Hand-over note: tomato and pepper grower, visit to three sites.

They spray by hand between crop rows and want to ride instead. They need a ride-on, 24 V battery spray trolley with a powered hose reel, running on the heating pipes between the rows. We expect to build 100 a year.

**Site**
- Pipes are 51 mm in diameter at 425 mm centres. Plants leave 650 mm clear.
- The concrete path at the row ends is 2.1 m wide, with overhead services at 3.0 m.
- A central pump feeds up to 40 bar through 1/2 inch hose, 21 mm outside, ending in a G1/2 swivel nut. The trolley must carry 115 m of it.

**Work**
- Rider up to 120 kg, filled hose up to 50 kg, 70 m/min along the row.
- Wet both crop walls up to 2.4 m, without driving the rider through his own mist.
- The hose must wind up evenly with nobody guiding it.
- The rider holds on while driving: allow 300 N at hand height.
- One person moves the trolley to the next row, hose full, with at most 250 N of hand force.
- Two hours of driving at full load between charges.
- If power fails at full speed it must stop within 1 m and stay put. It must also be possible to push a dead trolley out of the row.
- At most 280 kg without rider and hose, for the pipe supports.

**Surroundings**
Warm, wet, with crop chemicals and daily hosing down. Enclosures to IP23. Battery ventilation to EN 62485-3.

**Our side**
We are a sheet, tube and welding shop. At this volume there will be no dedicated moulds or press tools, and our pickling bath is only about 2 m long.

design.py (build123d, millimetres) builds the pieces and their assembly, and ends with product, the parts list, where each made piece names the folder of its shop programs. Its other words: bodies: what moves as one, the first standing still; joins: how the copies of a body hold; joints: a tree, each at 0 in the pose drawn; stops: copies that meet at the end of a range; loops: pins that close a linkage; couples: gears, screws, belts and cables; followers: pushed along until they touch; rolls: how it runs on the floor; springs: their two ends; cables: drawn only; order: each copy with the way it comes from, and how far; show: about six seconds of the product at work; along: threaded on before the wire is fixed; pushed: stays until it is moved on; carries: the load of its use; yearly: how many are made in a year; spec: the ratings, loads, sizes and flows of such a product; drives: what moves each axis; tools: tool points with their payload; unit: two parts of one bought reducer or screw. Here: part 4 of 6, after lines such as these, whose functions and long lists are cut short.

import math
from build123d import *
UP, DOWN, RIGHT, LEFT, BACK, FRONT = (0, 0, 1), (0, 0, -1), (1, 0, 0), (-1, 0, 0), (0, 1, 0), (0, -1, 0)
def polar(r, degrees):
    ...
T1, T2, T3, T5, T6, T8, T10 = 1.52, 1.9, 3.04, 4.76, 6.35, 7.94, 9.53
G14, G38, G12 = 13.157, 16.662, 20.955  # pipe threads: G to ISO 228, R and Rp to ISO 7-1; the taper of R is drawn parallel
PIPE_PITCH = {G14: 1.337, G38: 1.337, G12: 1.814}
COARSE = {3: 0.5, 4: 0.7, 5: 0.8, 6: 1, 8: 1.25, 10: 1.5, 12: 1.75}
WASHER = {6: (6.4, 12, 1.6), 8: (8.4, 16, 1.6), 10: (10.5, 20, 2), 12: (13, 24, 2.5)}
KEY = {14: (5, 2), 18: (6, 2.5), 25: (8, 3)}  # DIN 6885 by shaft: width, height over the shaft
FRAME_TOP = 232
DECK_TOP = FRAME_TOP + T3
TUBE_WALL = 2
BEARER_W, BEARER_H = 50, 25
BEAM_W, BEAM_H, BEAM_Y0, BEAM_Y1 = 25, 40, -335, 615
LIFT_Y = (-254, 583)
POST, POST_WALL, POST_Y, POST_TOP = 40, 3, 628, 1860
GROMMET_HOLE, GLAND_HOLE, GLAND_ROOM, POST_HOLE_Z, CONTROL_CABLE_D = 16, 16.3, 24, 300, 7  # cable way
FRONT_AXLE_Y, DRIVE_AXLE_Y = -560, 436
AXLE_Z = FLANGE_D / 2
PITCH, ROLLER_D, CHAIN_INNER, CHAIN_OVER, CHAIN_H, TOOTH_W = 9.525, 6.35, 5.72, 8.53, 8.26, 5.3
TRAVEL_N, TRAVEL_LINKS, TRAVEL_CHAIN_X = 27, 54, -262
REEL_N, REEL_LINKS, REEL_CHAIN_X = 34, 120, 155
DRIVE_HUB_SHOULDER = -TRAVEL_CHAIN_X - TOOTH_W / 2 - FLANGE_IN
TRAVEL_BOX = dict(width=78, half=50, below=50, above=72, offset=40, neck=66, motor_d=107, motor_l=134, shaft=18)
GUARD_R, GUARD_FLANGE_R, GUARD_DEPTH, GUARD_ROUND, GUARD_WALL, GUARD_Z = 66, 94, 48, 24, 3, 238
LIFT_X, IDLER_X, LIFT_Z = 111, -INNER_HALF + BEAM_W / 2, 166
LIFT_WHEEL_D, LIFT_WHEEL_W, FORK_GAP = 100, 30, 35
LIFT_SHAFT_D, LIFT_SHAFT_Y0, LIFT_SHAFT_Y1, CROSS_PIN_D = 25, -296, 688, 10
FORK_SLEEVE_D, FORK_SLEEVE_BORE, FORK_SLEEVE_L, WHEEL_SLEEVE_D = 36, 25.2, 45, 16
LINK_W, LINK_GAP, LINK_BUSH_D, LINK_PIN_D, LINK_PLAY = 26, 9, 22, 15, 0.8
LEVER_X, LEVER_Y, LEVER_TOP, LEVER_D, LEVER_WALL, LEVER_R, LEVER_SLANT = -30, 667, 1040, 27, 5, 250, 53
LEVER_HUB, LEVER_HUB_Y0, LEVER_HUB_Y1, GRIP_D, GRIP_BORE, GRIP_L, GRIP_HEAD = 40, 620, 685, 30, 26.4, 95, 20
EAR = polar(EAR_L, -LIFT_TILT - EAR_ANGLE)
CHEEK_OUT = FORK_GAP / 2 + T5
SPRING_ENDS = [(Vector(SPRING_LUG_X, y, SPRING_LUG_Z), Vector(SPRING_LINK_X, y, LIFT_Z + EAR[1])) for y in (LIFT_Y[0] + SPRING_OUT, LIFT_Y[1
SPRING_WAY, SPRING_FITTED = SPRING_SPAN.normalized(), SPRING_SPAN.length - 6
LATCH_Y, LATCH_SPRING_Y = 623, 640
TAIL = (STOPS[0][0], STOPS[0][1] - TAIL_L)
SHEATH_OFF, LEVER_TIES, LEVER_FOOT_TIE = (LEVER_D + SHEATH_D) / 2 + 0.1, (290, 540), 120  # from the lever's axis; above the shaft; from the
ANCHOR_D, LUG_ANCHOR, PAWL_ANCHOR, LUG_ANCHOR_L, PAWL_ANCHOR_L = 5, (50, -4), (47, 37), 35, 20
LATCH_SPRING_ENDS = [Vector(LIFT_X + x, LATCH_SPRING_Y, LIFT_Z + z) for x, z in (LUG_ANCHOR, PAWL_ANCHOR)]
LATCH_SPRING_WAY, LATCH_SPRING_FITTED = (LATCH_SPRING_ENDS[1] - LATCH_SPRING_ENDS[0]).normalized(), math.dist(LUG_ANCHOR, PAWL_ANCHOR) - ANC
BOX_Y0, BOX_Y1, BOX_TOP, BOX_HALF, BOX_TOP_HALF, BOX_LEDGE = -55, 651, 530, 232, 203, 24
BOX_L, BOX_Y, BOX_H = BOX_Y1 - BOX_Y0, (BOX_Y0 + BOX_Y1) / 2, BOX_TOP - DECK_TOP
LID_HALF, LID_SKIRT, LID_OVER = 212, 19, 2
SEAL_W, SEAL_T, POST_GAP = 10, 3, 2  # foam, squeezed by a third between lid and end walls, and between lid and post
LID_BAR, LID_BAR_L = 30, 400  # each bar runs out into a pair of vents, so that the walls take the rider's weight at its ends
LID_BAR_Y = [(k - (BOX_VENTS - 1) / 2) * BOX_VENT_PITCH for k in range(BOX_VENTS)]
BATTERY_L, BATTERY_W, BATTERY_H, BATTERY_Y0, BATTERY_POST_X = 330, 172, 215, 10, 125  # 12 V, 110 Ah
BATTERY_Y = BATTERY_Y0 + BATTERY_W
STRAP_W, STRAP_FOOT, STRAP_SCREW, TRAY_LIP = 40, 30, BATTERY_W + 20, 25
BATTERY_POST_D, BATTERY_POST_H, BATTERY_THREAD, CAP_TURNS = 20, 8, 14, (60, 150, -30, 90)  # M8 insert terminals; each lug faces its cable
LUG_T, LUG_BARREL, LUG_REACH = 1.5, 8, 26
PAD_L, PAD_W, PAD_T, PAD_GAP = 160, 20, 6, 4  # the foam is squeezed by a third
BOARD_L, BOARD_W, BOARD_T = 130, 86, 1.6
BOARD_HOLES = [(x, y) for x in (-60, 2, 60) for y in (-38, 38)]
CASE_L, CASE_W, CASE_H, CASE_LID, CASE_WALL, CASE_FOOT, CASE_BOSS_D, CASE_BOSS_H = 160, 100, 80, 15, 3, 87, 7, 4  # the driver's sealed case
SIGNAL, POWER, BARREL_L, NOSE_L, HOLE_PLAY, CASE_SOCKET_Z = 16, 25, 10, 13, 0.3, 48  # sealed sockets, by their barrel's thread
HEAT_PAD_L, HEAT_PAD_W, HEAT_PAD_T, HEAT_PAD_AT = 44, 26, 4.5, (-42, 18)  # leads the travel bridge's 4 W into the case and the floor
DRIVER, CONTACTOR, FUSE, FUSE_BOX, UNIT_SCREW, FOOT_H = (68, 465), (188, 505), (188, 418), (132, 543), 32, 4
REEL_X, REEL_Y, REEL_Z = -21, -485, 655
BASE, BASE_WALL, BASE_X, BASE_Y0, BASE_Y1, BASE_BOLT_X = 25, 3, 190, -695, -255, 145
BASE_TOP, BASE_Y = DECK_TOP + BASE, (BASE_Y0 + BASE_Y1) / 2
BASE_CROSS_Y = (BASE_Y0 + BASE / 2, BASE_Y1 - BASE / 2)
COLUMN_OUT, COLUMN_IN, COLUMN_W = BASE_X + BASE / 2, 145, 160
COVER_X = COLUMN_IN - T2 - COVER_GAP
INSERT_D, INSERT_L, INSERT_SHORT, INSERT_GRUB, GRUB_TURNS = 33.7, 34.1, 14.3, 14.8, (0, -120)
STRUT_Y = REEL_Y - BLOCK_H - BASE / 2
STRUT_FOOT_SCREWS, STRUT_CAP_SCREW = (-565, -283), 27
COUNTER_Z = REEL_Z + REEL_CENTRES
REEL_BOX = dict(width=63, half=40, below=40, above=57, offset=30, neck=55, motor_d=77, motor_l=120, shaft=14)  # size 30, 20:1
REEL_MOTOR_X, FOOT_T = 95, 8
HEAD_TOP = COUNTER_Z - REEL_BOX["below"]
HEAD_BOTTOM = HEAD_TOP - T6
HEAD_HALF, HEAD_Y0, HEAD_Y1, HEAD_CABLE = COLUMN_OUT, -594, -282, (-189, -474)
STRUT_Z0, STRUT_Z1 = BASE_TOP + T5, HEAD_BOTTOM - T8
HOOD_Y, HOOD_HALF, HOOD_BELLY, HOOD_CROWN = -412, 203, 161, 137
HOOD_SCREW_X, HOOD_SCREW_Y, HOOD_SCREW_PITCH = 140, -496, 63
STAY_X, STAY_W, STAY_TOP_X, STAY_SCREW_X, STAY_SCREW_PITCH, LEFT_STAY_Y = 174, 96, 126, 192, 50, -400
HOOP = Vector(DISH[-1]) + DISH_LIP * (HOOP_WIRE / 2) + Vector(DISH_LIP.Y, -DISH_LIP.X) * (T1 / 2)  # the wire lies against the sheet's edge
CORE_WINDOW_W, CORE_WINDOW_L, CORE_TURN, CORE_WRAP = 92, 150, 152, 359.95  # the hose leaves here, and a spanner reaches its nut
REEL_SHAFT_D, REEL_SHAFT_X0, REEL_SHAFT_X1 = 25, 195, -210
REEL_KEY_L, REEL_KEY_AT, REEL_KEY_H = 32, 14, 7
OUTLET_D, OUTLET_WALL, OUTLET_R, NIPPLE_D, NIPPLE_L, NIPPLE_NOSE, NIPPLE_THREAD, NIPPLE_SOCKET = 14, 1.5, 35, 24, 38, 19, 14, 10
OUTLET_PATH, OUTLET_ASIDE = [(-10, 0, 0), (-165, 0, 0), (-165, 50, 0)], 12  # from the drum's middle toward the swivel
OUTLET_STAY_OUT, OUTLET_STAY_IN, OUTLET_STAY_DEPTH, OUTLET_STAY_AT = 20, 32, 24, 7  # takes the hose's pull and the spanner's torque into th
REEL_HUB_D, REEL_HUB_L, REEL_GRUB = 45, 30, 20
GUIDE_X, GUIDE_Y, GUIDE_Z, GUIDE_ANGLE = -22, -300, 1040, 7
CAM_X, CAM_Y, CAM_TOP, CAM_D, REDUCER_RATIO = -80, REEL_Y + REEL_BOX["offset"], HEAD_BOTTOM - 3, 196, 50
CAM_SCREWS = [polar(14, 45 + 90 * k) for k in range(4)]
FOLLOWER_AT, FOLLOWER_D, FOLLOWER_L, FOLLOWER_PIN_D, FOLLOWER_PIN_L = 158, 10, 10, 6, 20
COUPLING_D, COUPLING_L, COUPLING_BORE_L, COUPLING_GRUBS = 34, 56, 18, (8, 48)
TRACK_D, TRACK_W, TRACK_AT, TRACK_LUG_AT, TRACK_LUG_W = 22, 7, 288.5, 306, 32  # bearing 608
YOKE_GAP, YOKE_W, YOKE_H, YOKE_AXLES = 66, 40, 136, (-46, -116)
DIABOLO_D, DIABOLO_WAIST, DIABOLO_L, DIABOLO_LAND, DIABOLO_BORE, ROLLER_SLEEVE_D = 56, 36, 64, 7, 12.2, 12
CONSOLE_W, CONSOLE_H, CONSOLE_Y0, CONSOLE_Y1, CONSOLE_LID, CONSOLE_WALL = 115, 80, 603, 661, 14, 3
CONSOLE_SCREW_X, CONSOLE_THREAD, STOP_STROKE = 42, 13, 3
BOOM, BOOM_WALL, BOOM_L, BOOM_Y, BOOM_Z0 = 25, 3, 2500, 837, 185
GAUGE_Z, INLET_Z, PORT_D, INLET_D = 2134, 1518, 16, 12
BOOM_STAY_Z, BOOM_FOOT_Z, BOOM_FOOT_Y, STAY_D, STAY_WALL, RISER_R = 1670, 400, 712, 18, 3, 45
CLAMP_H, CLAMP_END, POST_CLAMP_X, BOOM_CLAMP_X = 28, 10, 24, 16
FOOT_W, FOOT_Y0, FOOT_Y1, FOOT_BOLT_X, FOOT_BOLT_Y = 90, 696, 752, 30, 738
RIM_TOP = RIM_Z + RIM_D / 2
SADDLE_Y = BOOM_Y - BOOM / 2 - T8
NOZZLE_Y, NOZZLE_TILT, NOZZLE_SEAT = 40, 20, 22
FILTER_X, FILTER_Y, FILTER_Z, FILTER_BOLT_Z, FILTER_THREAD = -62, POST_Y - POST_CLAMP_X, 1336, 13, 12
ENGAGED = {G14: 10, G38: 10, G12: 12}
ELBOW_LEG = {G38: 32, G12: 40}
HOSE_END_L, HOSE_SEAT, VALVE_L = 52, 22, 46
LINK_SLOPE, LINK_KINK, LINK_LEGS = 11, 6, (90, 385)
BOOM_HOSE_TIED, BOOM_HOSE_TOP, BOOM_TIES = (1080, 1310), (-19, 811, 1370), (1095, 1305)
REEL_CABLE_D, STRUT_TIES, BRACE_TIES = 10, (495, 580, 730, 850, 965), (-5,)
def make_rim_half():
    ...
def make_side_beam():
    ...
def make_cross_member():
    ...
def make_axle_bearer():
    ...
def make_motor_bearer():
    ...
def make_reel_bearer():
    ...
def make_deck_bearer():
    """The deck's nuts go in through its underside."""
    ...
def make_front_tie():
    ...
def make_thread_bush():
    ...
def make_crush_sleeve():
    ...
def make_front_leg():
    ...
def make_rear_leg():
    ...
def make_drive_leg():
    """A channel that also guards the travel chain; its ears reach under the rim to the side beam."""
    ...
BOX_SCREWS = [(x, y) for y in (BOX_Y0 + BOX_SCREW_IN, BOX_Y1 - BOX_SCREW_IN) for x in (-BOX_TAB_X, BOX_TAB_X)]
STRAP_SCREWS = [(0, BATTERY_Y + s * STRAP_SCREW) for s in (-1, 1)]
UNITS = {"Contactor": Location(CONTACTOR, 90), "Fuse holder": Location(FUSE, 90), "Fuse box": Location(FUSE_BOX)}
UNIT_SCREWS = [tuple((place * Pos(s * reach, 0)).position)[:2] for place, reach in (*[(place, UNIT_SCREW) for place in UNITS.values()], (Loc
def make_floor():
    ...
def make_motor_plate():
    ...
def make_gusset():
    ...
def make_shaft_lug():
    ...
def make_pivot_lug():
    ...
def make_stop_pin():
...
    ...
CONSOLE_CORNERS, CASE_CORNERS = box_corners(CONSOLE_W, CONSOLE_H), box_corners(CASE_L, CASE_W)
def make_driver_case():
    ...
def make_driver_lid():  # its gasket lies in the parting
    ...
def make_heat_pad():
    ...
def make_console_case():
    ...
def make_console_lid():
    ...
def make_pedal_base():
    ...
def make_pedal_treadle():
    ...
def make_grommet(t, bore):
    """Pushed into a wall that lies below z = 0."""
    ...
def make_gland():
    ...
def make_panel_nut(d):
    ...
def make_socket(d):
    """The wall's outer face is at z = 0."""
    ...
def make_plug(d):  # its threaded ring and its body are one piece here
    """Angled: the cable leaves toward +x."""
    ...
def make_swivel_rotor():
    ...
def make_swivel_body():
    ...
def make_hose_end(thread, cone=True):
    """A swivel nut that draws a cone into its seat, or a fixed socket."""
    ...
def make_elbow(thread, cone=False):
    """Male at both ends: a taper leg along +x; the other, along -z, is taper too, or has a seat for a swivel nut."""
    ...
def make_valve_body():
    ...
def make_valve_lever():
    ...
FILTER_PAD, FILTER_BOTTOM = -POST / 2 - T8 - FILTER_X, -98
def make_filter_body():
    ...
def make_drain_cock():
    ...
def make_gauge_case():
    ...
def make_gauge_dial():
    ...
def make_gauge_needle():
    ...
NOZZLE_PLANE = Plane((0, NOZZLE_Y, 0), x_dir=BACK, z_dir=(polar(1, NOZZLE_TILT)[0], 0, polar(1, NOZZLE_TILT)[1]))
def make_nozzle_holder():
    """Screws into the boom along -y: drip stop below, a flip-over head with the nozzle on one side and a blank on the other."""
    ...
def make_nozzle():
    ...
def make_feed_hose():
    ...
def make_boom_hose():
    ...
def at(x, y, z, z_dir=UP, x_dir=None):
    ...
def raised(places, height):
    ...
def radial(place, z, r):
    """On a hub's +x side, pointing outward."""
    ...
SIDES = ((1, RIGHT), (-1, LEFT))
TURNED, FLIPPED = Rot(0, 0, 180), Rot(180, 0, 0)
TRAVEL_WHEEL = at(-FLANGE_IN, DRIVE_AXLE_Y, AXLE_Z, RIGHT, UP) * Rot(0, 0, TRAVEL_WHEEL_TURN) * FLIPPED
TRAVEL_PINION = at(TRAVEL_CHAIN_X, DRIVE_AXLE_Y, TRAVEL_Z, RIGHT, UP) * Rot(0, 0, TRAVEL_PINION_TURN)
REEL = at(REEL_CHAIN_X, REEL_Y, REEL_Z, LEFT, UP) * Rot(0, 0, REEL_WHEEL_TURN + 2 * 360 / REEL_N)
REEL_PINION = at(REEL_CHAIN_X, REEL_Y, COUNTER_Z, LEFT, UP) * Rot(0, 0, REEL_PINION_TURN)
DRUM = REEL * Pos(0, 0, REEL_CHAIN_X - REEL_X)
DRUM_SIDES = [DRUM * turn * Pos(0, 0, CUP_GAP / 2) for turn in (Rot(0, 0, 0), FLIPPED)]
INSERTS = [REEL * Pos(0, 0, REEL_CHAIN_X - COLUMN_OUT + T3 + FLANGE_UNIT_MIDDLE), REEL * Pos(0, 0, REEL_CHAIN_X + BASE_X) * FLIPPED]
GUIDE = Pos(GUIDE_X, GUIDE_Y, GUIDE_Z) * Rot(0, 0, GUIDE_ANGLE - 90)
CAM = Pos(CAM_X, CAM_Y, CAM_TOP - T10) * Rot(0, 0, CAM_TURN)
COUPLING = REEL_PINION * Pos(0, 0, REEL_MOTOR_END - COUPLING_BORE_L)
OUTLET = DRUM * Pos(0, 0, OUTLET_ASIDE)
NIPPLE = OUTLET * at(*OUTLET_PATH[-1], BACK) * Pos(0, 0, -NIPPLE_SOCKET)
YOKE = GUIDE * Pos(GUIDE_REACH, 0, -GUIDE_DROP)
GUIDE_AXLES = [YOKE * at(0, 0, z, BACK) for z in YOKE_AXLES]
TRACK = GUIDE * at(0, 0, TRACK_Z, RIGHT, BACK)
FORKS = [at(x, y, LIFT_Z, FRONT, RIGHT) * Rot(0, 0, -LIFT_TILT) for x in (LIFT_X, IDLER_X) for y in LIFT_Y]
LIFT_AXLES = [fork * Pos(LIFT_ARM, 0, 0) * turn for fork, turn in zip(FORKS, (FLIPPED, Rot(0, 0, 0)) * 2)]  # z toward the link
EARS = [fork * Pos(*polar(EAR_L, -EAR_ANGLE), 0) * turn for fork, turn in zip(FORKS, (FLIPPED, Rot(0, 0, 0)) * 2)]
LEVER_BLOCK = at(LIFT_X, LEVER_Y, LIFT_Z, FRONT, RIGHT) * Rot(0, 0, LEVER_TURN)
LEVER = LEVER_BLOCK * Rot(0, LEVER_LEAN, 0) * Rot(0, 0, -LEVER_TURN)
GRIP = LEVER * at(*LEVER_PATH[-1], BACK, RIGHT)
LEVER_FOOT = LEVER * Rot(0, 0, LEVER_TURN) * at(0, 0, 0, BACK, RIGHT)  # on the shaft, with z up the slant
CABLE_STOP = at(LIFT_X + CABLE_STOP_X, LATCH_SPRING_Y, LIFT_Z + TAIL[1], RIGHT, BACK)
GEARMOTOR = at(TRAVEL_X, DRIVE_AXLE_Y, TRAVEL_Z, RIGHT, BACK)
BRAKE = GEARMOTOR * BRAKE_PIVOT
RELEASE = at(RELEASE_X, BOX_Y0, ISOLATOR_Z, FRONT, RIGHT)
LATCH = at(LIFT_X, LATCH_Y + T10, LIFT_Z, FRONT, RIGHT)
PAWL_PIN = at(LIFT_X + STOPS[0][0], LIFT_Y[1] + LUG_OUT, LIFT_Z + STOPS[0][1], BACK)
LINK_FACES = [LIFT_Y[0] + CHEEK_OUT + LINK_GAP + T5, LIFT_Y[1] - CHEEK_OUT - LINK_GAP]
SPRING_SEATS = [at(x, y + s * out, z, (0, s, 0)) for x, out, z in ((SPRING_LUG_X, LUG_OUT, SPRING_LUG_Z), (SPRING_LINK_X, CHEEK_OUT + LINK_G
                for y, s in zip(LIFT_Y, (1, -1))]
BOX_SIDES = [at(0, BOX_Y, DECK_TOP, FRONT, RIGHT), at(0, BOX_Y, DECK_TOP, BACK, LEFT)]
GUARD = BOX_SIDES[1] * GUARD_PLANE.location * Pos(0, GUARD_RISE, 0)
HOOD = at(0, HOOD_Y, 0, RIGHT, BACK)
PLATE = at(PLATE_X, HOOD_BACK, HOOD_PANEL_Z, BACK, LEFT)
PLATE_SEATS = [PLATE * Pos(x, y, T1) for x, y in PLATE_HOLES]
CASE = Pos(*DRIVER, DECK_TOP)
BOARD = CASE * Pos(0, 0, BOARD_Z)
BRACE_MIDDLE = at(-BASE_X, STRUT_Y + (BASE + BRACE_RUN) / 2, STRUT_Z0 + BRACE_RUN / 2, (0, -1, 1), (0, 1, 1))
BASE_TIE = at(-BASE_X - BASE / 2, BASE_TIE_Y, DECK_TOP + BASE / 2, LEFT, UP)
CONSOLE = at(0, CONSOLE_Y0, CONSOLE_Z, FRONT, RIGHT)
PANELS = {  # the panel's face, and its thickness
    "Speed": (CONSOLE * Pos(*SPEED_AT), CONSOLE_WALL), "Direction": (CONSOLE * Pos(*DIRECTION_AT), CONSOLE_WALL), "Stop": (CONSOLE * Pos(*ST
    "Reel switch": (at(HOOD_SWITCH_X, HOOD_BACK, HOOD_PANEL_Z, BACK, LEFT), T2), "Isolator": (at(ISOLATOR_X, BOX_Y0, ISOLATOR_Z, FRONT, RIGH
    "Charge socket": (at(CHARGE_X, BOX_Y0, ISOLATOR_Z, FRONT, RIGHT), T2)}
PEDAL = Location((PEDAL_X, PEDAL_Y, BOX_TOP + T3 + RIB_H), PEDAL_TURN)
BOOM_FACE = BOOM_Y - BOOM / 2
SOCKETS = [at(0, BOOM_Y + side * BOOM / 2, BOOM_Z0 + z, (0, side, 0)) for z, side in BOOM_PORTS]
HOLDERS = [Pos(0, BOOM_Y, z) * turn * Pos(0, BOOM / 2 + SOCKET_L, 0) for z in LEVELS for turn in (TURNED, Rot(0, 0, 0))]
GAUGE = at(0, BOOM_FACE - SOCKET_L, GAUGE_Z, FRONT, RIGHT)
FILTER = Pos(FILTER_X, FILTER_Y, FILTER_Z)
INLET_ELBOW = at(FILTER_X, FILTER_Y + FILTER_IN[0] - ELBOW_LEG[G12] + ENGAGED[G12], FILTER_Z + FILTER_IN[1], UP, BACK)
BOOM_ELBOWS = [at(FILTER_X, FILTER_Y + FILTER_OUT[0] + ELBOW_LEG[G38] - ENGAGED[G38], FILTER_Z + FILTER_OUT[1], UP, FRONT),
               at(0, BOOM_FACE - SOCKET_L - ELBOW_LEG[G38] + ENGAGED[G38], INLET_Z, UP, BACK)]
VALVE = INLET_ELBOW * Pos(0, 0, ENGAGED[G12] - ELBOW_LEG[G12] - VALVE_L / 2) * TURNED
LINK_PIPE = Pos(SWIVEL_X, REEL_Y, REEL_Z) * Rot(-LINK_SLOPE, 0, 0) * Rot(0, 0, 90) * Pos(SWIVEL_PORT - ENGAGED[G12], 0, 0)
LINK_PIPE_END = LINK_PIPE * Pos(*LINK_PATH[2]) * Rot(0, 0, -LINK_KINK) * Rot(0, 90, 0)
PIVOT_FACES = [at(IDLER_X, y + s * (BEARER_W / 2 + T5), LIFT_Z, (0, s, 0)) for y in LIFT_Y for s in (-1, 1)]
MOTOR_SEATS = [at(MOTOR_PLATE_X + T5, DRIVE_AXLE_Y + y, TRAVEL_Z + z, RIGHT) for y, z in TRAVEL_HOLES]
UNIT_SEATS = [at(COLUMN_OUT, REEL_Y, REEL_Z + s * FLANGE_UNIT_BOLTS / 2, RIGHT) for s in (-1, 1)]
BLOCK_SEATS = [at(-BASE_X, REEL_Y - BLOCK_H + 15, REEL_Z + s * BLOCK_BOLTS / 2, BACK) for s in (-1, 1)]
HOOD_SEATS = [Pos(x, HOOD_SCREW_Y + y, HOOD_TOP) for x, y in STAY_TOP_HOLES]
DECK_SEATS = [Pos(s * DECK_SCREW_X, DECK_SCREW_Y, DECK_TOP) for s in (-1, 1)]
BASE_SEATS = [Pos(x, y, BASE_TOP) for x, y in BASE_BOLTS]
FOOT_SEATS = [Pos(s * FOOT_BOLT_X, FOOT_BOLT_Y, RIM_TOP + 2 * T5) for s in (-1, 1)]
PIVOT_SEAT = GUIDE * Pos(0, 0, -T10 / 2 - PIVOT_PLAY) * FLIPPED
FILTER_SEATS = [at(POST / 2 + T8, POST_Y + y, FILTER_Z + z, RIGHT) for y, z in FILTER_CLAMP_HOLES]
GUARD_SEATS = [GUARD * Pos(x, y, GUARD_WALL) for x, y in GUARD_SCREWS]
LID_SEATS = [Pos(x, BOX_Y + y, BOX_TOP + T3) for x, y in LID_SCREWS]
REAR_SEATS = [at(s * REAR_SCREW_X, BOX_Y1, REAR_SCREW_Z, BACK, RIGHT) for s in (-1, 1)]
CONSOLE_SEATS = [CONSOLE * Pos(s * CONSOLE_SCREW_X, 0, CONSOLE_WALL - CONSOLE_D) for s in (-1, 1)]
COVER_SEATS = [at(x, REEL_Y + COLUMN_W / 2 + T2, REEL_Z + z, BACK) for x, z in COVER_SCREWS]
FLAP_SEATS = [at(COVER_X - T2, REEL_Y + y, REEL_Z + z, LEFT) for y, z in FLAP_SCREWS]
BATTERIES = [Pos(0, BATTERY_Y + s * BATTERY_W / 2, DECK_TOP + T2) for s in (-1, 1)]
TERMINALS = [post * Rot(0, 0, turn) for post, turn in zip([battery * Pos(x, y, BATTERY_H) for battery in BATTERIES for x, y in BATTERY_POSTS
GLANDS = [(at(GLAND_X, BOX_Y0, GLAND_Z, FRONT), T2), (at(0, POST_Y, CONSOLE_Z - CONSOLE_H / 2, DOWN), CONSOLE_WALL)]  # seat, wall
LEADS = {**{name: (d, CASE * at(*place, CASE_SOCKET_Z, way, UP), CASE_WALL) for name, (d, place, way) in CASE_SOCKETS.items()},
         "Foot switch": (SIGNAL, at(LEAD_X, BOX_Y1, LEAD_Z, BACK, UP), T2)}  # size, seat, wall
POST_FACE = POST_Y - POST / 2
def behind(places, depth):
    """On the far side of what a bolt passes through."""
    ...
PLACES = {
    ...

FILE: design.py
    "Travel sprocket": [TRAVEL_WHEEL * Pos(0, 0, DRIVE_HUB_SHOULDER + TOOTH_W / 2)],
    "Sprocket screw": [TRAVEL_WHEEL * Pos(x, y, DRIVE_HUB_SHOULDER + TOOTH_W) for x, y in SPROCKET_HOLES],
    "Travel gearmotor": [GEARMOTOR],
    "Brake lever": [BRAKE],
    "Release body": [RELEASE],
    "Release handle": [RELEASE],
    "Release nut": behind([RELEASE], T2),
    "Travel motor shaft": [TRAVEL_PINION],
    "Travel pinion": [TRAVEL_PINION],
    "Travel set screw": [radial(TRAVEL_PINION, PINION_GRUB, TRAVEL_BOX["shaft"] / 2 + KEY[TRAVEL_BOX["shaft"]][1] + 6)],
    "Travel chain": [at(TRAVEL_CHAIN_X, DRIVE_AXLE_Y, AXLE_Z, RIGHT, UP)],
    "Motor washer": MOTOR_SEATS,
    "Motor bolt": raised(MOTOR_SEATS, WASHER[6][2]),
    "Chain guard": [GUARD],
    "Guard screw": GUARD_SEATS,
    "Guard nut": behind(GUARD_SEATS, GUARD_WALL + T2),

    "Fork sleeve": raised(FORKS, -FORK_SLEEVE_L / 2),
    "Fork cheek": [fork * Pos(0, 0, z) for fork in FORKS for z in (FORK_GAP / 2, -CHEEK_OUT)],
    "Fork pivot": raised(FORKS[2:], -BEARER_W / 2),
    "Pivot washer": PIVOT_FACES,
    "Pivot bolt": raised(PIVOT_FACES, WASHER[12][2]),
    "Lift wheel": LIFT_AXLES,
    "Wheel sleeve": raised(LIFT_AXLES, -FORK_GAP / 2),
    "Wheel bolt": raised(LIFT_AXLES, CHEEK_OUT),
    "Wheel nut": behind(LIFT_AXLES, CHEEK_OUT),
    "Shaft bush": [at(LIFT_X, y + s * BEARER_W / 2, LIFT_Z, (0, -s, 0)) for y in LIFT_Y for s in (-1, 1)],
    "Lift shaft": [FORKS[0] * Pos(0, 0, LIFT_Y[0] - LIFT_SHAFT_Y1)],
    "Cross pin": [place * Pos(0, 0, -LEVER_HUB / 2) for place in (FORKS[0] * Rot(90, 0, 0), FORKS[1] * Rot(90, 0, 0), LEVER_BLOCK * Rot(0, -90, 0))],
    "Lift link": [at(IDLER_X + EAR[0], y, LIFT_Z + EAR[1], FRONT, RIGHT) for y in LINK_FACES],
    "Link bush": raised(EARS, CHEEK_OUT),
    "Link bolt": raised(EARS, CHEEK_OUT + LINK_GAP + T5 + LINK_PLAY / 2),
    "Link nut": behind(EARS, -FORK_GAP / 2),
    "Lever hub": [LEVER_BLOCK],
    "Lever": [LEVER],
    "Lever grip": [GRIP],
    "Latch button": [GRIP],
    "Lever tie": [*[LEVER * at(LEVER_X - LIFT_X, height, 0, BACK, RIGHT) for height in LEVER_TIES], LEVER_FOOT * Pos(0, 0, LEVER_FOOT_TIE)],
    "Cable stop": [CABLE_STOP],
    "Cable adjuster": [CABLE_STOP * FLIPPED],
    "Spring nut": SPRING_SEATS,
    "Spring post": raised(SPRING_SEATS[:2], 45 - T10),
    "Link post": raised(SPRING_SEATS[2:], 40 - T5),
    "Lift spring": [at(*(lug + SPRING_WAY * 3), SPRING_WAY) for lug, _ in SPRING_ENDS],
    "Ratchet": [LATCH],
    "Pawl": [LATCH],
    "Pawl washer": raised([PAWL_PIN], PAWL_PIN_END),
    "Pawl bolt": raised([PAWL_PIN], PAWL_PIN_END + 2),
    "Lug anchor": [at(LIFT_X + LUG_ANCHOR[0], LIFT_Y[1] + BEARER_W / 2, LIFT_Z + LUG_ANCHOR[1], BACK)],
    "Pawl anchor": [at(LIFT_X + x, LATCH_Y, LIFT_Z + z, BACK) for x, z in (PAWL_ANCHOR, TAIL)],
    "Latch spring": [at(*(LATCH_SPRING_ENDS[0] + LATCH_SPRING_WAY * (ANCHOR_D / 2)), LATCH_SPRING_WAY)],

    "Deck": [Pos(0, 0, FRAME_TOP)],
    "Deck screw": DECK_SEATS,
    "Deck nut": behind(DECK_SEATS, T3 + TUBE_WALL),
    "Box side": BOX_SIDES[:1],
    "Box drive side": BOX_SIDES[1:],
    "Box front": [at(0, BOX_Y0, DECK_TOP, BACK, LEFT)],
    "Box rear": [at(0, BOX_Y1, DECK_TOP, FRONT, RIGHT)],
    "Box screw": [Pos(x, y, DECK_TOP + T2) for x, y in BOX_SCREWS],
    "Lid": [Pos(0, BOX_Y, BOX_TOP)],
    "Lid bar": [at(0, BOX_Y + y, BOX_TOP - LID_BAR / 2, RIGHT, BACK) for y in LID_BAR_Y],
    "Lid screw": LID_SEATS,
    "Lid nut": behind(LID_SEATS, T3 + T2),
    "Lid lug": behind(REAR_SEATS, T2),
    "Lug nut": behind(REAR_SEATS, T2 + T5),
    "Rear screw": REAR_SEATS,
    "Front lid seal": [Pos(0, BOX_Y0 - LID_OVER + SEAL_W / 2, BOX_TOP - SEAL_T)],
    "Rear lid seal": [Pos(s * (REAR_SEAL_X0 + REAR_SEAL_X1) / 2, BOX_Y1 + LID_OVER - SEAL_W / 2, BOX_TOP - SEAL_T) for s in (-1, 1)],
    "Post seal": [Pos(0, POST_Y, BOX_TOP - T2)],
    "Battery tray": [Pos(0, BATTERY_Y, DECK_TOP)],
    "Battery": BATTERIES,
    "Cable lug": raised(TERMINALS, BATTERY_POST_H),
    "Terminal washer": raised(TERMINALS, BATTERY_POST_H + LUG_T),
    "Terminal bolt": raised(TERMINALS, BATTERY_POST_H + LUG_T + WASHER[8][2]),
    "Terminal cap": TERMINALS,
    "Battery pad": [*[battery * at(s * (BATTERY_L / 2 + PAD_GAP), 0, TRAY_LIP - T2 - PAD_W / 2, (-s, 0, 0), BACK) for battery in BATTERIES for s in (-1, 1)],
                    *[battery * at(0, 0, BATTERY_H + PAD_GAP, DOWN, BACK) for battery in BATTERIES],
                    *[battery * at(0, s * (BATTERY_W / 2 + PAD_GAP), BATTERY_H / 2, (0, -s, 0), UP) for battery, s in zip(BATTERIES, (-1, 1))]],
    "Battery strap": [Pos(0, BATTERY_Y, DECK_TOP + T2)],
    "Strap screw": [Pos(x, y, DECK_TOP + 2 * T2) for x, y in STRAP_SCREWS],
    "Driver case": [CASE],
    "Driver lid": [CASE],
    "Driver lid screw": [CASE * Pos(x, y, CASE_H) for x, y in CASE_CORNERS],
    "Heat pad": [CASE * Pos(*HEAT_PAD_AT, CASE_WALL)],
    "Driver board": [BOARD],
    "Board screw": [BOARD * Pos(x, y, BOARD_T) for x, y in BOARD_HOLES],
    **{name: [Pos(0, 0, DECK_TOP) * place] for name, place in UNITS.items()},
    "Unit screw": [Pos(x, y, DECK_TOP + FOOT_H) for x, y in UNIT_SCREWS],
    "Gland": [place for place, _ in GLANDS],
    "Gland nut": [nut for place, t in GLANDS for nut in behind([place], t)],
    **{f"{name} {part}": [place] for name, (_, place, _) in LEADS.items() for part in ("socket", "plug")},
    **{nut: [behind([place], t)[0] for d, place, t in LEADS.values() if d == size] for nut, size in (("Power socket nut", POWER), ("Signal socket nut", SIGNAL))},
    **{f"{name} {part}": [place] for name, (place, _) in PANELS.items() for part in ("head", "knob")},
    **{f"{name} block": behind([place], t) for name, (place, t) in PANELS.items()},
    "Console case": [CONSOLE],
    "Console lid": [CONSOLE],
    "Console screw": CONSOLE_SEATS,
    "Console nut": behind(CONSOLE_SEATS, CONSOLE_WALL + T3),
    "Console lid screw": [CONSOLE * Pos(x, y, 0) for x, y in CONSOLE_CORNERS],
    "Pedal base": [PEDAL],
    "Pedal treadle": [PEDAL],

    "Base side": [at(BASE_X, BASE_Y, DECK_TOP + BASE / 2, BACK, LEFT)],
    "Base strut side": [at(-BASE_X, BASE_Y, DECK_TOP + BASE / 2, BACK, LEFT)],
    "Base cross": [at(0, y, DECK_TOP + BASE / 2, RIGHT, BACK) for y in BASE_CROSS_Y],
    "Base plug": [at(s * BASE_X, y, DECK_TOP + BASE / 2, way, RIGHT) for s in (1, -1) for y, way in ((BASE_Y0, FRONT), (BASE_Y1, BACK))],
    "Base washer": BASE_SEATS,
    "Base bolt": raised(BASE_SEATS, WASHER[8][2]),
    "Crush sleeve": raised(BASE_SEATS, -BASE) + raised(BLOCK_SEATS, -15 - BASE),
    "Column": [Pos(0, REEL_Y, REEL_Z)],
    "Column foot": [Pos(0, REEL_Y, BASE_TOP)],
    "Column cover": [Pos(0, REEL_Y, REEL_Z)],
    "Cover screw": COVER_SEATS,
    "Cover nut": behind(COVER_SEATS, T2 + T3),
    "Cover flap": [at(COVER_X - T2, REEL_Y, REEL_Z, RIGHT, BACK)],
    "Flap screw": FLAP_SEATS,
    "Flap nut": behind(FLAP_SEATS, 2 * T2),
    "Head plate": [Pos(0, 0, HEAD_BOTTOM)],
    "Head grommet": [Pos(*HEAD_CABLE, HEAD_TOP)],
    "Strut": [Pos(-BASE_X, STRUT_Y, (STRUT_Z0 + STRUT_Z1) / 2) * TURNED],
    "Brace": [BRACE_MIDDLE],
    "Strut foot": [Pos(-BASE_X, sum(STRUT_FOOT_SCREWS) / 2, BASE_TOP)],
    "Strut cap": [Pos(-BASE_X, STRUT_Y, STRUT_Z1)],
    "Strut screw": [Pos(-BASE_X, y, STRUT_Z0) for y in STRUT_FOOT_SCREWS],
    "Strut cap screw": [Pos(x, y, HEAD_TOP) for x, y in CAP_SCREWS],
    "Strut tie": [Pos(-BASE_X, STRUT_Y, z) for z in STRUT_TIES],
    "Brace tie": [BRACE_MIDDLE * Pos(0, 0, z) * Rot(0, 0, -90) for z in BRACE_TIES],
    "Base tie": [BASE_TIE],
    "Flange unit": [at(COLUMN_OUT - T3, REEL_Y, REEL_Z, LEFT, UP)],
    "Flange unit ring": INSERTS[:1],
    "Unit washer": UNIT_SEATS + behind(UNIT_SEATS, T3 + 14),
    "Unit bolt": raised(UNIT_SEATS, WASHER[12][2]),
    "Unit nut": behind(UNIT_SEATS, T3 + 14 + WASHER[12][2]),
    "Pillow block": [at(-BASE_X, REEL_Y, REEL_Z, LEFT, UP)],
    "Pillow block ring": INSERTS[1:],
    "Block washer": BLOCK_SEATS,
    "Block bolt": raised(BLOCK_SEATS, WASHER[10][2]),
    "Block nut": behind(BLOCK_SEATS, 15 + BASE),
    "Ring set screw": [radial(insert * Rot(0, 0, turn), INSERT_GRUB, REEL_SHAFT_D / 2 + 6) for insert in INSERTS for turn in GRUB_TURNS],
    "Drum flange": DRUM_SIDES,
    "Drum hoop": raised(DRUM_SIDES, HOOP.Y),
    "Drum hub": DRUM_SIDES,
    "Drum core": [DRUM * Rot(0, 0, CORE_TURN)],
    "Reel shaft": [REEL * Pos(0, 0, REEL_CHAIN_X - REEL_SHAFT_X0)],
    "Outlet pipe": [OUTLET],
    "Outlet nipple": [NIPPLE],
    "Outlet stay": [DRUM * Pos(OUTLET_PATH[-1]) * Pos(0, OUTLET_STAY_AT - NIPPLE_SOCKET, 0)],
    "Reel key": [REEL * Pos(0, 0, REEL_KEY_AT)],
    "Reel sprocket": [REEL],
    "Sprocket set screw": [radial(REEL, REEL_GRUB, REEL_SHAFT_D / 2 + KEY[REEL_SHAFT_D][1] + 6)],
    "Reel chain": [at(REEL_CHAIN_X, REEL_Y, REEL_Z, LEFT, UP)],
    "Reel gearmotor": [at(REEL_MOTOR_X, REEL_Y, COUNTER_Z, RIGHT, BACK)],
    "Reel motor shaft": [REEL_PINION],
    "Reel pinion": [REEL_PINION],
    "Pinion set screw": [radial(REEL_PINION, PINION_GRUB, REEL_BOX["shaft"] / 2 + KEY[REEL_BOX["shaft"]][1] + 8)],
    "Guide coupling": [COUPLING],
    "Coupling set screw": [radial(COUPLING, z, REEL_BOX["shaft"] / 2 + KEY[REEL_BOX["shaft"]][1] + 8) for z in COUPLING_GRUBS],
    "Reducer": [Pos(CAM_X, CAM_Y, COUNTER_Z)],
    "Reducer worm": [REEL_PINION * Pos(0, 0, REEL_CHAIN_X - CAM_X)],
    "Reducer output": [CAM * Pos(0, 0, T10 - CAM_SEAT)],
    "Foot screw": [Pos(x, y, HEAD_TOP + FOOT_T) for x, y in REEL_MOTOR_SCREWS + REDUCER_SCREWS],
    "Hood stay": [Pos(0, HOOD_SCREW_Y, HEAD_TOP), Pos(0, LEFT_STAY_Y, HEAD_TOP) * TURNED],
    "Stay screw": [Pos(x, y, HEAD_TOP + T3) for x, y in STAY_SCREWS],
    "Hood wrap": [HOOD],
    "Hood end": [HOOD * Pos(0, 0, z) for z in (HOOD_HALF, -HOOD_HALF - T2)],
    "Hood nut": behind(HOOD_SEATS, T2 + T3),
    "Hood washer": HOOD_SEATS,
    "Hood bolt": raised(HOOD_SEATS, WASHER[6][2]),
    "Type plate": [PLATE],
    "Plate screw": PLATE_SEATS,
    "Plate nut": behind(PLATE_SEATS, T1 + T2),

    "Heart cam": [CAM],
    "Cam screw": [CAM * Pos(x, y, 0) * FLIPPED for x, y in CAM_SCREWS],
    "Slotted bar": [GUIDE * Pos(0, 0, -T10 / 2)],
    "Follower pin": [GUIDE * Pos(FOLLOWER_AT, 0, -T10 / 2)],
    "Follower": [GUIDE * Pos(FOLLOWER_AT, 0, T10 / 2)],
    "Guide tube": [GUIDE],
    "Track lug": [GUIDE * at(TRACK_LUG_AT, 0, 0, RIGHT, BACK)],
    "Track roller outer ring": raised([TRACK], TRACK_AT),
    "Track roller inner ring": raised([TRACK], TRACK_AT),
    "Track spacer": raised([TRACK], TRACK_AT + TRACK_W),
    "Track bolt": behind([TRACK], -TRACK_AT),
    "Track nut": raised([TRACK], TRACK_LUG_AT + T5),
    "Yoke half": [YOKE, YOKE * TURNED],
    "Guide roller": raised(GUIDE_AXLES, -DIABOLO_L / 2),
    "Roller sleeve": raised(GUIDE_AXLES, -YOKE_GAP / 2),
    "Roller bolt": raised(GUIDE_AXLES, YOKE_GAP / 2 + T5),
    "Roller nut": behind(GUIDE_AXLES, YOKE_GAP / 2 + T5),
    "Pivot bush": [at(GUIDE_X, GUIDE_Y, HEAD_BOTTOM, DOWN)],
    "Guide washer": [PIVOT_SEAT],
    "Guide bolt": raised([PIVOT_SEAT], 2),
    "Guide nut": [Pos(GUIDE_X, GUIDE_Y, HEAD_TOP)],

    "Boom": [Pos(0, BOOM_Y, BOOM_Z0)],
    "Boom cap": [Pos(0, BOOM_Y, z) for z in (BOOM_Z0 - T3, BOOM_Z0 + BOOM_L)],
    "Boom socket": SOCKETS,
    "Inlet socket": [at(0, BOOM_FACE, INLET_Z, FRONT)],
    "Post clamp": [at(0, POST_FACE, BOOM_STAY_Z, FRONT, RIGHT)],
    "Post saddle": [at(0, POST_Y + POST / 2, BOOM_STAY_Z, BACK, RIGHT)],
    "Post clamp bolt": [at(s * POST_CLAMP_X, POST_FACE - T8, BOOM_STAY_Z, FRONT) for s in (-1, 1)],
    "Boom stay": [at(0, SADDLE_Y, BOOM_STAY_Z, FRONT)],
    "Boom saddle": [at(0, BOOM_FACE, z, FRONT, RIGHT) for z in (BOOM_STAY_Z, BOOM_FOOT_Z)],
    "Boom clamp": [at(0, BOOM_Y + BOOM / 2, z, BACK, RIGHT) for z in (BOOM_STAY_Z, BOOM_FOOT_Z)],
    "Boom clamp bolt": [at(s * BOOM_CLAMP_X, BOOM_Y + BOOM / 2 + T8, z, BACK) for z in (BOOM_STAY_Z, BOOM_FOOT_Z) for s in (-1, 1)],
    "Boom riser": [Pos(0, 0, 0)],
    "Boom foot": [Pos(0, (FOOT_Y0 + FOOT_Y1) / 2, RIM_TOP + T5)],
    "Foot bolt": FOOT_SEATS,
    "Foot nut": behind(FOOT_SEATS, 2 * T5),
    "Nozzle holder": HOLDERS,
    "Nozzle": [holder * NOZZLE_PLANE.offset(NOZZLE_SEAT).location for holder in HOLDERS],
    "Gauge case": [GAUGE],
    "Gauge dial": [GAUGE],
    "Gauge needle": [GAUGE],
    "Filter clamp": [at(s * POST / 2, POST_Y, FILTER_Z, way, BACK) for s, way in SIDES],
    "Filter bolt": FILTER_SEATS,
    "Filter nut": behind(FILTER_SEATS[2:], POST + 2 * T8),
    "Filter body": [FILTER],
    "Drain cock": [FILTER * Pos(0, 0, FILTER_BOTTOM)],
    "Inlet elbow": [INLET_ELBOW],
    "Boom elbow": BOOM_ELBOWS,
    "Valve body": [VALVE],
    "Valve lever": [VALVE],
    "Swivel rotor": [REEL * Pos(0, 0, REEL_CHAIN_X - REEL_SHAFT_X1)],
    "Swivel body": [at(REEL_SHAFT_X1, REEL_Y, REEL_Z, LEFT, (0, *polar(1, -LINK_SLOPE)))],
    "Link pipe": [LINK_PIPE],
    "Feed hose socket": [LINK_PIPE_END * Pos(0, 0, -ENGAGED[G12])],
    "Feed hose end": [VALVE * Pos(0, 0, -VALVE_L / 2) * FLIPPED],

    "Boom hose end": behind(BOOM_ELBOWS, ELBOW_LEG[G38] - ENGAGED[G38]),
    "Feed hose": [Pos(0, 0, 0)],
    "Boom hose": [Pos(0, 0, 0)],
    "Boom tie": [Pos(0, BOOM_Y, z) for z in BOOM_TIES],
}

FASTENERS = {
    "Axle washer": "ISO7089 M12", "Motor washer": "ISO7089 M6", "Pivot washer": "ISO7089 M12",
    "Base washer": "ISO7089 M8", "Unit washer": "ISO7089 M12", "Block washer": "ISO7089 M10", "Hood washer": "ISO7089 M6", "Terminal washer": "ISO7089 M8",
    "Axle bolt": "ISO4017 M12x30", "Motor bolt": "ISO4017 M6x16", "Pivot bolt": "ISO4017 M12x25", "Wheel bolt": "ISO4017 M10x60",
    "Base bolt": "ISO4017 M8x40", "Strut screw": "ISO4017 M8x16", "Unit bolt": "ISO4017 M12x40",
    "Block bolt": "ISO4017 M10x55", "Hood bolt": "ISO4017 M6x12", "Track bolt": "ISO4017 M8x35", "Roller bolt": "ISO4017 M8x90",
    "Guide bolt": "ISO4017 M8x50", "Post clamp bolt": "ISO4017 M6x55", "Boom clamp bolt": "ISO4017 M6x40", "Foot bolt": "ISO4017 M8x20",
    "Filter bolt": "ISO4017 M6x65", "Strut cap screw": "ISO4017 M6x16", "Pawl bolt": "ISO4017 M8x16", "Terminal bolt": "ISO4017 M8x16",
    "Sprocket screw": "ISO4762 M5x16", "Spring post": "ISO4762 M6x45", "Link post": "ISO4762 M6x40", "Box screw": "ISO4762 M6x10",
    "Strap screw": "ISO4762 M6x12", "Unit screw": "ISO4762 M5x10", "Foot screw": "ISO4762 M6x16", "Stay screw": "ISO4762 M6x10",
    "Travel set screw": "ISO4026 M6x6", "Ring set screw": "ISO4026 M6x6", "Sprocket set screw": "ISO4026 M6x6", "Pinion set screw": "ISO4026 M6x8",
    "Coupling set screw": "ISO4026 M5x8",
    "Guard screw": "ISO7380 M4x8", "Deck screw": "ISO7380 M6x16", "Lid screw": "ISO7380 M4x8", "Board screw": "ISO7380 M3x6",
    "Plate screw": "ISO7380 M3x6", "Console screw": "ISO7380 M4x8", "Console lid screw": "ISO7380 M4x25", "Cover screw": "ISO7380 M4x8",
    "Flap screw": "ISO7380 M4x6", "Cam screw": "ISO7380 M4x16", "Driver lid screw": "ISO7380 M4x25", "Rear screw": "ISO7380 M5x10",
    "Wheel nut": "ISO7040 M10", "Link nut": "ISO7040 M10", "Deck nut": "ISO7040 M6", "Unit nut": "ISO7040 M12",
    "Block nut": "ISO7040 M10", "Roller nut": "ISO7040 M8", "Guide nut": "ISO7040 M8", "Foot nut": "ISO7040 M8",
    "Filter nut": "ISO7040 M6", "Track nut": "ISO7040 M8",
    "Spring nut": "ISO4032 M6",
    "Floor nut": "CLINCH M6", "Small floor nut": "CLINCH M5", "Guard nut": "CLINCH M4", "Lid nut": "CLINCH M4", "Lug nut": "CLINCH M5",
    "Console nut": "CLINCH M4", "Cover nut": "CLINCH M4", "Flap nut": "CLINCH M4", "Hood nut": "CLINCH M6", "Plate nut": "CLINCH M3",
}


def make_fastener(name):
    standard, size = FASTENERS[name].split(" M")
    make = {"ISO4017": make_hex_bolt, "ISO4762": make_cap_screw, "ISO7380": make_button_screw, "ISO4026": make_set_screw,
            "ISO4032": make_nut, "ISO7040": make_lock_nut, "ISO7089": make_washer, "CLINCH": make_clinch_nut}[standard]
    return make(*map(int, size.split("x")))


def copies(name, piece=None):
    piece = piece or make_fastener(name)
    return [place * piece for place in PLACES[name]]


if __name__ == "__main__":
    assembly = Compound(children=[
        *copies("Rim half", make_rim_half()),  # Rim half
        *copies("Side beam", make_side_beam()),  # Side beam
        *copies("Cross member", make_cross_member()),  # Cross member
        *copies("Reel bearer", make_reel_bearer()),  # Reel bearer
        *copies("Deck bearer", make_deck_bearer()),  # Deck bearer
        *copies("Axle bearer", make_axle_bearer()),  # Axle bearer
        *copies("Front tie", make_front_tie()),  # Front tie
        *copies("Motor bearer", make_motor_bearer()),  # Motor bearer
        *copies("Thread bush", make_thread_bush()),  # Thread bush
        *copies("Front leg", make_front_leg()),  # Front leg
        *copies("Rear leg", make_rear_leg()),  # Rear leg
        *copies("Drive leg", make_drive_leg()),  # Drive leg
        *copies("Floor", make_floor()),  # Floor
        *copies("Floor nut"),  # Floor nut
        *copies("Small floor nut"),  # Small floor nut
        *copies("Gusset", make_gusset()),  # Gusset
        *copies("Motor plate", make_motor_plate()),  # Motor plate
        *copies("Shaft lug", make_shaft_lug()),  # Shaft lug
        *copies("Pivot lug", make_pivot_lug()),  # Pivot lug
        *copies("Stop pin", make_stop_pin()),  # Stop pin
        *copies("Pawl pin", make_pawl_pin()),  # Pawl pin
        *copies("Cable stop", make_cable_stop()),  # Cable stop
        *copies("Foot tab", make_foot_tab()),  # Foot tab
        *copies("Post", make_post()),  # Post
        *copies("Console bracket", make_console_bracket()),  # Console bracket
        *copies("Beam plug", make_tube_plug(BEAM_W, BEAM_H, TUBE_WALL)),  # Beam plug
        *copies("Post grommet", make_grommet(POST_WALL, CONTROL_CABLE_D + 1)),  # Post grommet
        *copies("Front tread", make_roller_tube()),  # Front tread
        *copies("Front flange", make_roller_flange()),  # Front flange
        *copies("Front hub", make_roller_hub()),  # Front hub
        *copies("Drive tread", make_roller_tube()),  # Drive tread
        *copies("Drive flange", make_roller_flange()),  # Drive flange
        *copies("Rear hub", make_roller_hub()),  # Rear hub
        *copies("Drive hub", make_drive_hub()),  # Drive hub
        *copies("Bearing outer ring", make_bearing_outer()),  # Bearing outer ring
        *copies("Bearing inner ring", make_bearing_inner()),  # Bearing inner ring
        *copies("Front axle", make_front_axle()),  # Front axle
        *copies("Drive axle", make_drive_axle()),  # Drive axle
        *copies("Axle spacer", make_axle_spacer()),  # Axle spacer
        *copies("Axle washer"),  # Axle washer
        *copies("Axle bolt"),  # Axle bolt
        *copies("Travel sprocket", make_travel_sprocket()),  # Travel sprocket
        *copies("Sprocket screw"),  # Sprocket screw
        *copies("Travel gearmotor", make_travel_gearmotor()),  # Travel gearmotor
        *copies("Brake lever", make_brake_lever()),  # Brake lever
        *copies("Release body", make_release_body()),  # Release body
        *copies("Release handle", make_release_handle()),  # Release handle
        *copies("Release nut", make_panel_nut(SIGNAL)),  # Release nut
        *copies("Travel motor shaft", make_travel_motor_shaft()),  # Travel motor shaft
        *copies("Travel pinion", make_pinion(TRAVEL_BOX["shaft"])),  # Travel pinion
        *copies("Travel set screw"),  # Travel set screw
        *copies("Travel chain", make_chain(TRAVEL_N, TRAVEL_LINKS)),  # Travel chain
        *copies("Motor washer"),  # Motor washer
        *copies("Motor bolt"),  # Motor bolt
        *copies("Chain guard", make_chain_guard()),  # Chain guard
        *copies("Guard screw"),  # Guard screw
        *copies("Guard nut"),  # Guard nut
        *copies("Fork sleeve", make_fork_sleeve()),  # Fork sleeve
        *copies("Fork cheek", make_fork_cheek()),  # Fork cheek
        *copies("Fork pivot", make_fork_pivot()),  # Fork pivot
        *copies("Pivot washer"),  # Pivot washer
        *copies("Pivot bolt"),  # Pivot bolt
        *copies("Lift wheel", make_lift_wheel()),  # Lift wheel
        *copies("Wheel sleeve", make_wheel_sleeve()),  # Wheel sleeve
        *copies("Wheel bolt"),  # Wheel bolt
        *copies("Wheel nut"),  # Wheel nut
        *copies("Shaft bush", make_shaft_bush()),  # Shaft bush
        *copies("Lift shaft", make_lift_shaft()),  # Lift shaft
        *copies("Cross pin", make_spring_pin()),  # Cross pin
        *copies("Lift link", make_lift_link()),  # Lift link
        *copies("Link bush", make_link_bush()),  # Link bush
        *copies("Link bolt", make_link_bolt()),  # Link bolt
        *copies("Link nut"),  # Link nut
        *copies("Lever hub", make_lever_hub()),  # Lever hub
        *copies("Lever", make_lever()),  # Lever
        *copies("Lever grip", make_lever_grip()),  # Lever grip
        *copies("Latch button", make_latch_button()),  # Latch button
        *copies("Lever tie", make_lever_tie()),  # Lever tie
        *copies("Cable adjuster", make_cable_adjuster()),  # Cable adjuster
        *copies("Spring nut"),  # Spring nut
        *copies("Spring post"),  # Spring post
        *copies("Link post"),  # Link post
        *copies("Lift spring", make_lift_spring()),  # Lift spring
        *copies("Ratchet", make_ratchet()),  # Ratchet
        *copies("Pawl", make_pawl()),  # Pawl
        *copies("Pawl washer", make_large_washer()),  # Pawl washer
        *copies("Pawl bolt"),  # Pawl bolt
        *copies("Lug anchor", make_spring_anchor(LUG_ANCHOR_L)),  # Lug anchor
        *copies("Pawl anchor", make_spring_anchor(PAWL_ANCHOR_L)),  # Pawl anchor
        *copies("Latch spring", make_latch_spring()),  # Latch spring
        *copies("Deck", make_deck()),  # Deck
        *copies("Deck screw"),  # Deck screw
        *copies("Deck nut"),  # Deck nut
        *copies("Box side", make_box_side()),  # Box side
        *copies("Box drive side", make_box_drive_side()),  # Box drive side
        *copies("Box front", make_box_front()),  # Box front
        *copies("Box rear", make_box_rear()),  # Box rear
        *copies("Box screw"),  # Box screw
        *copies("Lid", make_lid()),  # Lid
        *copies("Lid bar", make_lid_bar()),  # Lid bar
        *copies("Lid screw"),  # Lid screw
        *copies("Lid nut"),  # Lid nut
        *copies("Lid lug", make_lid_lug()),  # Lid lug
        *copies("Lug nut"),  # Lug nut
        *copies("Rear screw"),  # Rear screw
        *copies("Front lid seal", make_lid_seal(2 * SEAL_HALF)),  # Front lid seal
        *copies("Rear lid seal", make_lid_seal(REAR_SEAL_X1 - REAR_SEAL_X0)),  # Rear lid seal
        *copies("Post seal", make_post_seal()),  # Post seal
        *copies("Battery tray", make_battery_tray()),  # Battery tray
        *copies("Battery", make_battery()),  # Battery
        *copies("Cable lug", make_cable_lug()),  # Cable lug
        *copies("Terminal washer"),  # Terminal washer
        *copies("Terminal bolt"),  # Terminal bolt
        *copies("Terminal cap", make_terminal_cap()),  # Terminal cap
        *copies("Battery pad", make_battery_pad()),  # Battery pad
        *copies("Battery strap", make_battery_strap()),  # Battery strap
        *copies("Strap screw"),  # Strap screw
        *copies("Driver case", make_driver_case()),  # Driver case
        *copies("Driver lid", make_driver_lid()),  # Driver lid
        *copies("Driver lid screw"),  # Driver lid screw
        *copies("Heat pad", make_heat_pad()),  # Heat pad
        *copies("Driver board", make_driver_board()),  # Driver board
        *copies("Board screw"),  # Board screw
        *copies("Contactor", make_contactor()),  # Contactor
        *copies("Fuse holder", make_fuse_holder()),  # Fuse holder
        *copies("Fuse box", make_fuse_box()),  # Fuse box
        *copies("Unit screw"),  # Unit screw
        *copies("Gland", make_gland()),  # Gland
        *copies("Gland nut", make_panel_nut(SIGNAL)),  # Gland nut
        *copies("Supply socket", make_socket(POWER)),  # Supply socket
        *copies("Supply plug", make_plug(POWER)),  # Supply plug
        *copies("Reel socket", make_socket(POWER)),  # Reel socket
        *copies("Reel plug", make_plug(POWER)),  # Reel plug
        *copies("Motor socket", make_socket(POWER)),  # Motor socket
        *copies("Motor plug", make_plug(POWER)),  # Motor plug
        *copies("Brake socket", make_socket(SIGNAL)),  # Brake socket
        *copies("Brake plug", make_plug(SIGNAL)),  # Brake plug
        *copies("Control socket", make_socket(SIGNAL)),  # Control socket
        *copies("Control plug", make_plug(SIGNAL)),  # Control plug
        *copies("Pedal socket", make_socket(SIGNAL)),  # Pedal socket
        *copies("Pedal plug", make_plug(SIGNAL)),  # Pedal plug
        *copies("Coil socket", make_socket(SIGNAL)),  # Coil socket
        *copies("Coil plug", make_plug(SIGNAL)),  # Coil plug
        *copies("Foot switch socket", make_socket(SIGNAL)),  # Foot switch socket
        *copies("Foot switch plug", make_plug(SIGNAL)),  # Foot switch plug
        *copies("Power socket nut", make_panel_nut(POWER)),  # Power socket nut
        *copies("Signal socket nut", make_panel_nut(SIGNAL)),  # Signal socket nut
        *copies("Speed head", make_switch_head(22)),  # Speed head
        *copies("Speed knob", make_switch_knob(32, 20)),  # Speed knob
        *copies("Direction head", make_switch_head(22)),  # Direction head
        *copies("Direction knob", make_switch_knob(25, 8, wing=12)),  # Direction knob
        *copies("Stop head", make_switch_head(16)),  # Stop head
        *copies("Stop knob", make_switch_knob(17, 9, stroke=STOP_STROKE)),  # Stop knob
        *copies("Reel switch head", make_switch_head(22, plate=48)),  # Reel switch head
        *copies("Reel switch knob", make_switch_knob(28, 8, wing=12)),  # Reel switch knob
        *copies("Isolator head", make_switch_head(22, plate=48)),  # Isolator head
        *copies("Isolator knob", make_switch_knob(34, 10, wing=14)),  # Isolator knob
        *copies("Charge socket head", make_switch_head(22)),  # Charge socket head
        *copies("Charge socket knob", make_switch_knob(28, 7)),  # Charge socket knob
        *copies("Speed block", make_contact_block(22, 30)),  # Speed block
        *copies("Direction block", make_contact_block(22, 30)),  # Direction block
        *copies("Stop block", make_contact_block(16, 22)),  # Stop block
        *copies("Reel switch block", make_contact_block(22, 42)),  # Reel switch block
        *copies("Isolator block", make_contact_block(22, 42)),  # Isolator block
        *copies("Charge socket block", make_contact_block(22, 30)),  # Charge socket block
        *copies("Console case", make_console_case()),  # Console case
        *copies("Console lid", make_console_lid()),  # Console lid
        *copies("Console screw"),  # Console screw
        *copies("Console nut"),  # Console nut
        *copies("Console lid screw"),  # Console lid screw
        *copies("Push label", make_push_label()),  # Push label
        *copies("Pedal base", make_pedal_base()),  # Pedal base
        *copies("Pedal treadle", make_pedal_treadle()),  # Pedal treadle
        *copies("Base side", make_base_side()),  # Base side
        *copies("Base strut side", make_base_strut_side()),  # Base strut side
        *copies("Base cross", make_base_cross()),  # Base cross
        *copies("Base plug", make_tube_plug(BASE, BASE, BASE_WALL)),  # Base plug
        *copies("Base washer"),  # Base washer
        *copies("Base bolt"),  # Base bolt
        *copies("Crush sleeve", make_crush_sleeve()),  # Crush sleeve
        *copies("Column", make_column()),  # Column
        *copies("Column foot", make_column_foot()),  # Column foot
        *copies("Column cover", make_column_cover()),  # Column cover
        *copies("Cover screw"),  # Cover screw
        *copies("Cover nut"),  # Cover nut
        *copies("Cover flap", make_cover_flap()),  # Cover flap
        *copies("Flap screw"),  # Flap screw
        *copies("Flap nut"),  # Flap nut
        *copies("Head plate", make_head_plate()),  # Head plate
        *copies("Head grommet", make_grommet(T6, REEL_CABLE_D + 1)),  # Head grommet
        *copies("Strut", make_strut()),  # Strut
        *copies("Brace", make_brace()),  # Brace
        *copies("Strut foot", make_strut_foot()),  # Strut foot
        *copies("Strut cap", make_strut_cap()),  # Strut cap
        *copies("Strut screw"),  # Strut screw
        *copies("Strut cap screw"),  # Strut cap screw
        *copies("Strut tie", make_strut_tie()),  # Strut tie
        *copies("Brace tie", make_brace_tie()),  # Brace tie
        *copies("Base tie", make_base_tie()),  # Base tie
        *copies("Flange unit", make_flange_unit()),  # Flange unit
        *copies("Flange unit ring", make_bearing_insert()),  # Flange unit ring
        *copies("Unit washer"),  # Unit washer
        *copies("Unit bolt"),  # Unit bolt
        *copies("Unit nut"),  # Unit nut
        *copies("Pillow block", make_pillow_block()),  # Pillow block
        *copies("Pillow block ring", make_bearing_insert()),  # Pillow block ring
        *copies("Block washer"),  # Block washer
        *copies("Block bolt"),  # Block bolt
        *copies("Block nut"),  # Block nut
        *copies("Ring set screw"),  # Ring set screw
        *copies("Drum flange", make_drum_flange()),  # Drum flange
        *copies("Drum hoop", make_drum_hoop()),  # Drum hoop
        *copies("Drum hub", make_drum_hub()),  # Drum hub
        *copies("Drum core", make_drum_core()),  # Drum core
        *copies("Reel shaft", make_reel_shaft()),  # Reel shaft
        *copies("Outlet pipe", make_outlet_pipe()),  # Outlet pipe
        *copies("Outlet nipple", make_outlet_nipple()),  # Outlet nipple
        *copies("Outlet stay", make_outlet_stay()),  # Outlet stay
        *copies("Reel key", make_reel_key()),  # Reel key
        *copies("Reel sprocket", make_reel_sprocket()),  # Reel sprocket
        *copies("Sprocket set screw"),  # Sprocket set screw
        *copies("Reel chain", make_chain(REEL_N, REEL_LINKS)),  # Reel chain
        *copies("Reel gearmotor", make_reel_gearmotor()),  # Reel gearmotor
        *copies("Reel motor shaft", make_reel_motor_shaft()),  # Reel motor shaft
        *copies("Reel pinion", make_pinion(REEL_BOX["shaft"])),  # Reel pinion
        *copies("Pinion set screw"),  # Pinion set screw
        *copies("Guide coupling", make_guide_coupling()),  # Guide coupling
        *copies("Coupling set screw"),  # Coupling set screw
        *copies("Reducer", make_reducer()),  # Reducer
        *copies("Reducer worm", make_reducer_worm()),  # Reducer worm
        *copies("Reducer output", make_reducer_output()),  # Reducer output
        *copies("Foot screw"),  # Foot screw
        *copies("Hood stay", make_hood_stay()),  # Hood stay
        *copies("Stay screw"),  # Stay screw
        *copies("Hood wrap", make_hood_wrap()),  # Hood wrap
        *copies("Hood end", make_hood_end()),  # Hood end
        *copies("Hood nut"),  # Hood nut
        *copies("Hood washer"),  # Hood washer
        *copies("Hood bolt"),  # Hood bolt
        *copies("Type plate", make_type_plate()),  # Type plate
        *copies("Plate screw"),  # Plate screw
        *copies("Plate nut"),  # Plate nut
        *copies("Heart cam", make_heart_cam()),  # Heart cam
        *copies("Cam screw"),  # Cam screw
        *copies("Slotted bar", make_slotted_bar()),  # Slotted bar
        *copies("Follower pin", make_dowel(FOLLOWER_PIN_D, FOLLOWER_PIN_L)),  # Follower pin
        *copies("Follower", make_follower()),  # Follower
        *copies("Guide tube", make_guide_tube()),  # Guide tube
        *copies("Track lug", make_track_lug()),  # Track lug
        *copies("Track roller outer ring", make_track_roller_outer()),  # Track roller outer ring
        *copies("Track roller inner ring", make_track_roller_inner()),  # Track roller inner ring
        *copies("Track spacer", make_track_spacer()),  # Track spacer
        *copies("Track bolt"),  # Track bolt
        *copies("Track nut"),  # Track nut
        *copies("Yoke half", make_yoke_half()),  # Yoke half
        *copies("Guide roller", make_guide_roller()),  # Guide roller
        *copies("Roller sleeve", make_roller_sleeve()),  # Roller sleeve
        *copies("Roller bolt"),  # Roller bolt
        *copies("Roller nut"),  # Roller nut
        *copies("Pivot bush", make_pivot_bush()),  # Pivot bush
        *copies("Guide washer", make_large_washer()),  # Guide washer
        *copies("Guide bolt"),  # Guide bolt
        *copies("Guide nut"),  # Guide nut
        *copies("Boom", make_boom()),  # Boom
        *copies("Boom cap", make_boom_cap()),  # Boom cap
        *copies("Boom socket", make_boom_socket()),  # Boom socket
        *copies("Inlet socket", make_inlet_socket()),  # Inlet socket
        *copies("Post clamp", make_post_clamp()),  # Post clamp
        *copies("Post saddle", make_post_saddle()),  # Post saddle
        *copies("Post clamp bolt"),  # Post clamp bolt
        *copies("Boom stay", make_boom_stay()),  # Boom stay
        *copies("Boom saddle", make_boom_saddle()),  # Boom saddle
        *copies("Boom clamp", make_boom_clamp()),  # Boom clamp
        *copies("Boom clamp bolt"),  # Boom clamp bolt
        *copies("Boom riser", make_boom_riser()),  # Boom riser
        *copies("Boom foot", make_boom_foot()),  # Boom foot
        *copies("Foot bolt"),  # Foot bolt
        *copies("Foot nut"),  # Foot nut
        *copies("Nozzle holder", make_nozzle_holder()),  # Nozzle holder
        *copies("Nozzle", make_nozzle()),  # Nozzle
        *copies("Gauge case", make_gauge_case()),  # Gauge case
        *copies("Gauge dial", make_gauge_dial()),  # Gauge dial
        *copies("Gauge needle", make_gauge_needle()),  # Gauge needle
        *copies("Filter clamp", make_filter_clamp()),  # Filter clamp
        *copies("Filter bolt"),  # Filter bolt
        *copies("Filter nut"),  # Filter nut
        *copies("Filter body", make_filter_body()),  # Filter body
        *copies("Drain cock", make_drain_cock()),  # Drain cock
        *copies("Inlet elbow", make_elbow(G12)),  # Inlet elbow
        *copies("Boom elbow", make_elbow(G38, cone=True)),  # Boom elbow
        *copies("Valve body", make_valve_body()),  # Valve body
        *copies("Valve lever", make_valve_lever()),  # Valve lever
        *copies("Swivel rotor", make_swivel_rotor()),  # Swivel rotor
        *copies("Swivel body", make_swivel_body()),  # Swivel body
        *copies("Link pipe", make_link_pipe()),  # Link pipe
        *copies("Feed hose socket", make_hose_end(G12, cone=False)),  # Feed hose socket
        *copies("Feed hose end", make_hose_end(G12)),  # Feed hose end
        *copies("Boom hose end", make_hose_end(G38)),  # Boom hose end
        *copies("Feed hose", make_feed_hose()),  # Feed hose
        *copies("Boom hose", make_boom_hose()),  # Boom hose
        *copies("Boom tie", make_boom_tie()),  # Boom tie
    ])


# The product

def each(*names):
    return [f"{name}-{k + 1}" for name in names for k in range(len(PLACES[name]))]


def some(name, *numbers):
    return [f"{name}-{k}" for k in numbers] or each(name)


def made(material, finish, *names):
    return {name: {"folder": name.lower().replace(" ", "_"), "material": material, "finish": finish} for name in names}


def unit(title, material, finish, grams, *threads, **words):
    return {"bought": title, "material": material, "finish": finish, "grams": grams, **({"threads": list(threads)} if threads else {}), **words}


def thread(d, start, way, length, male=False, pitch=None):
    return {"male": male, "d": d, "pitch": pitch or PIPE_PITCH.get(d) or COARSE[d], "from": list(start), "to": list(Vector(start) + Vector(way) * length)}
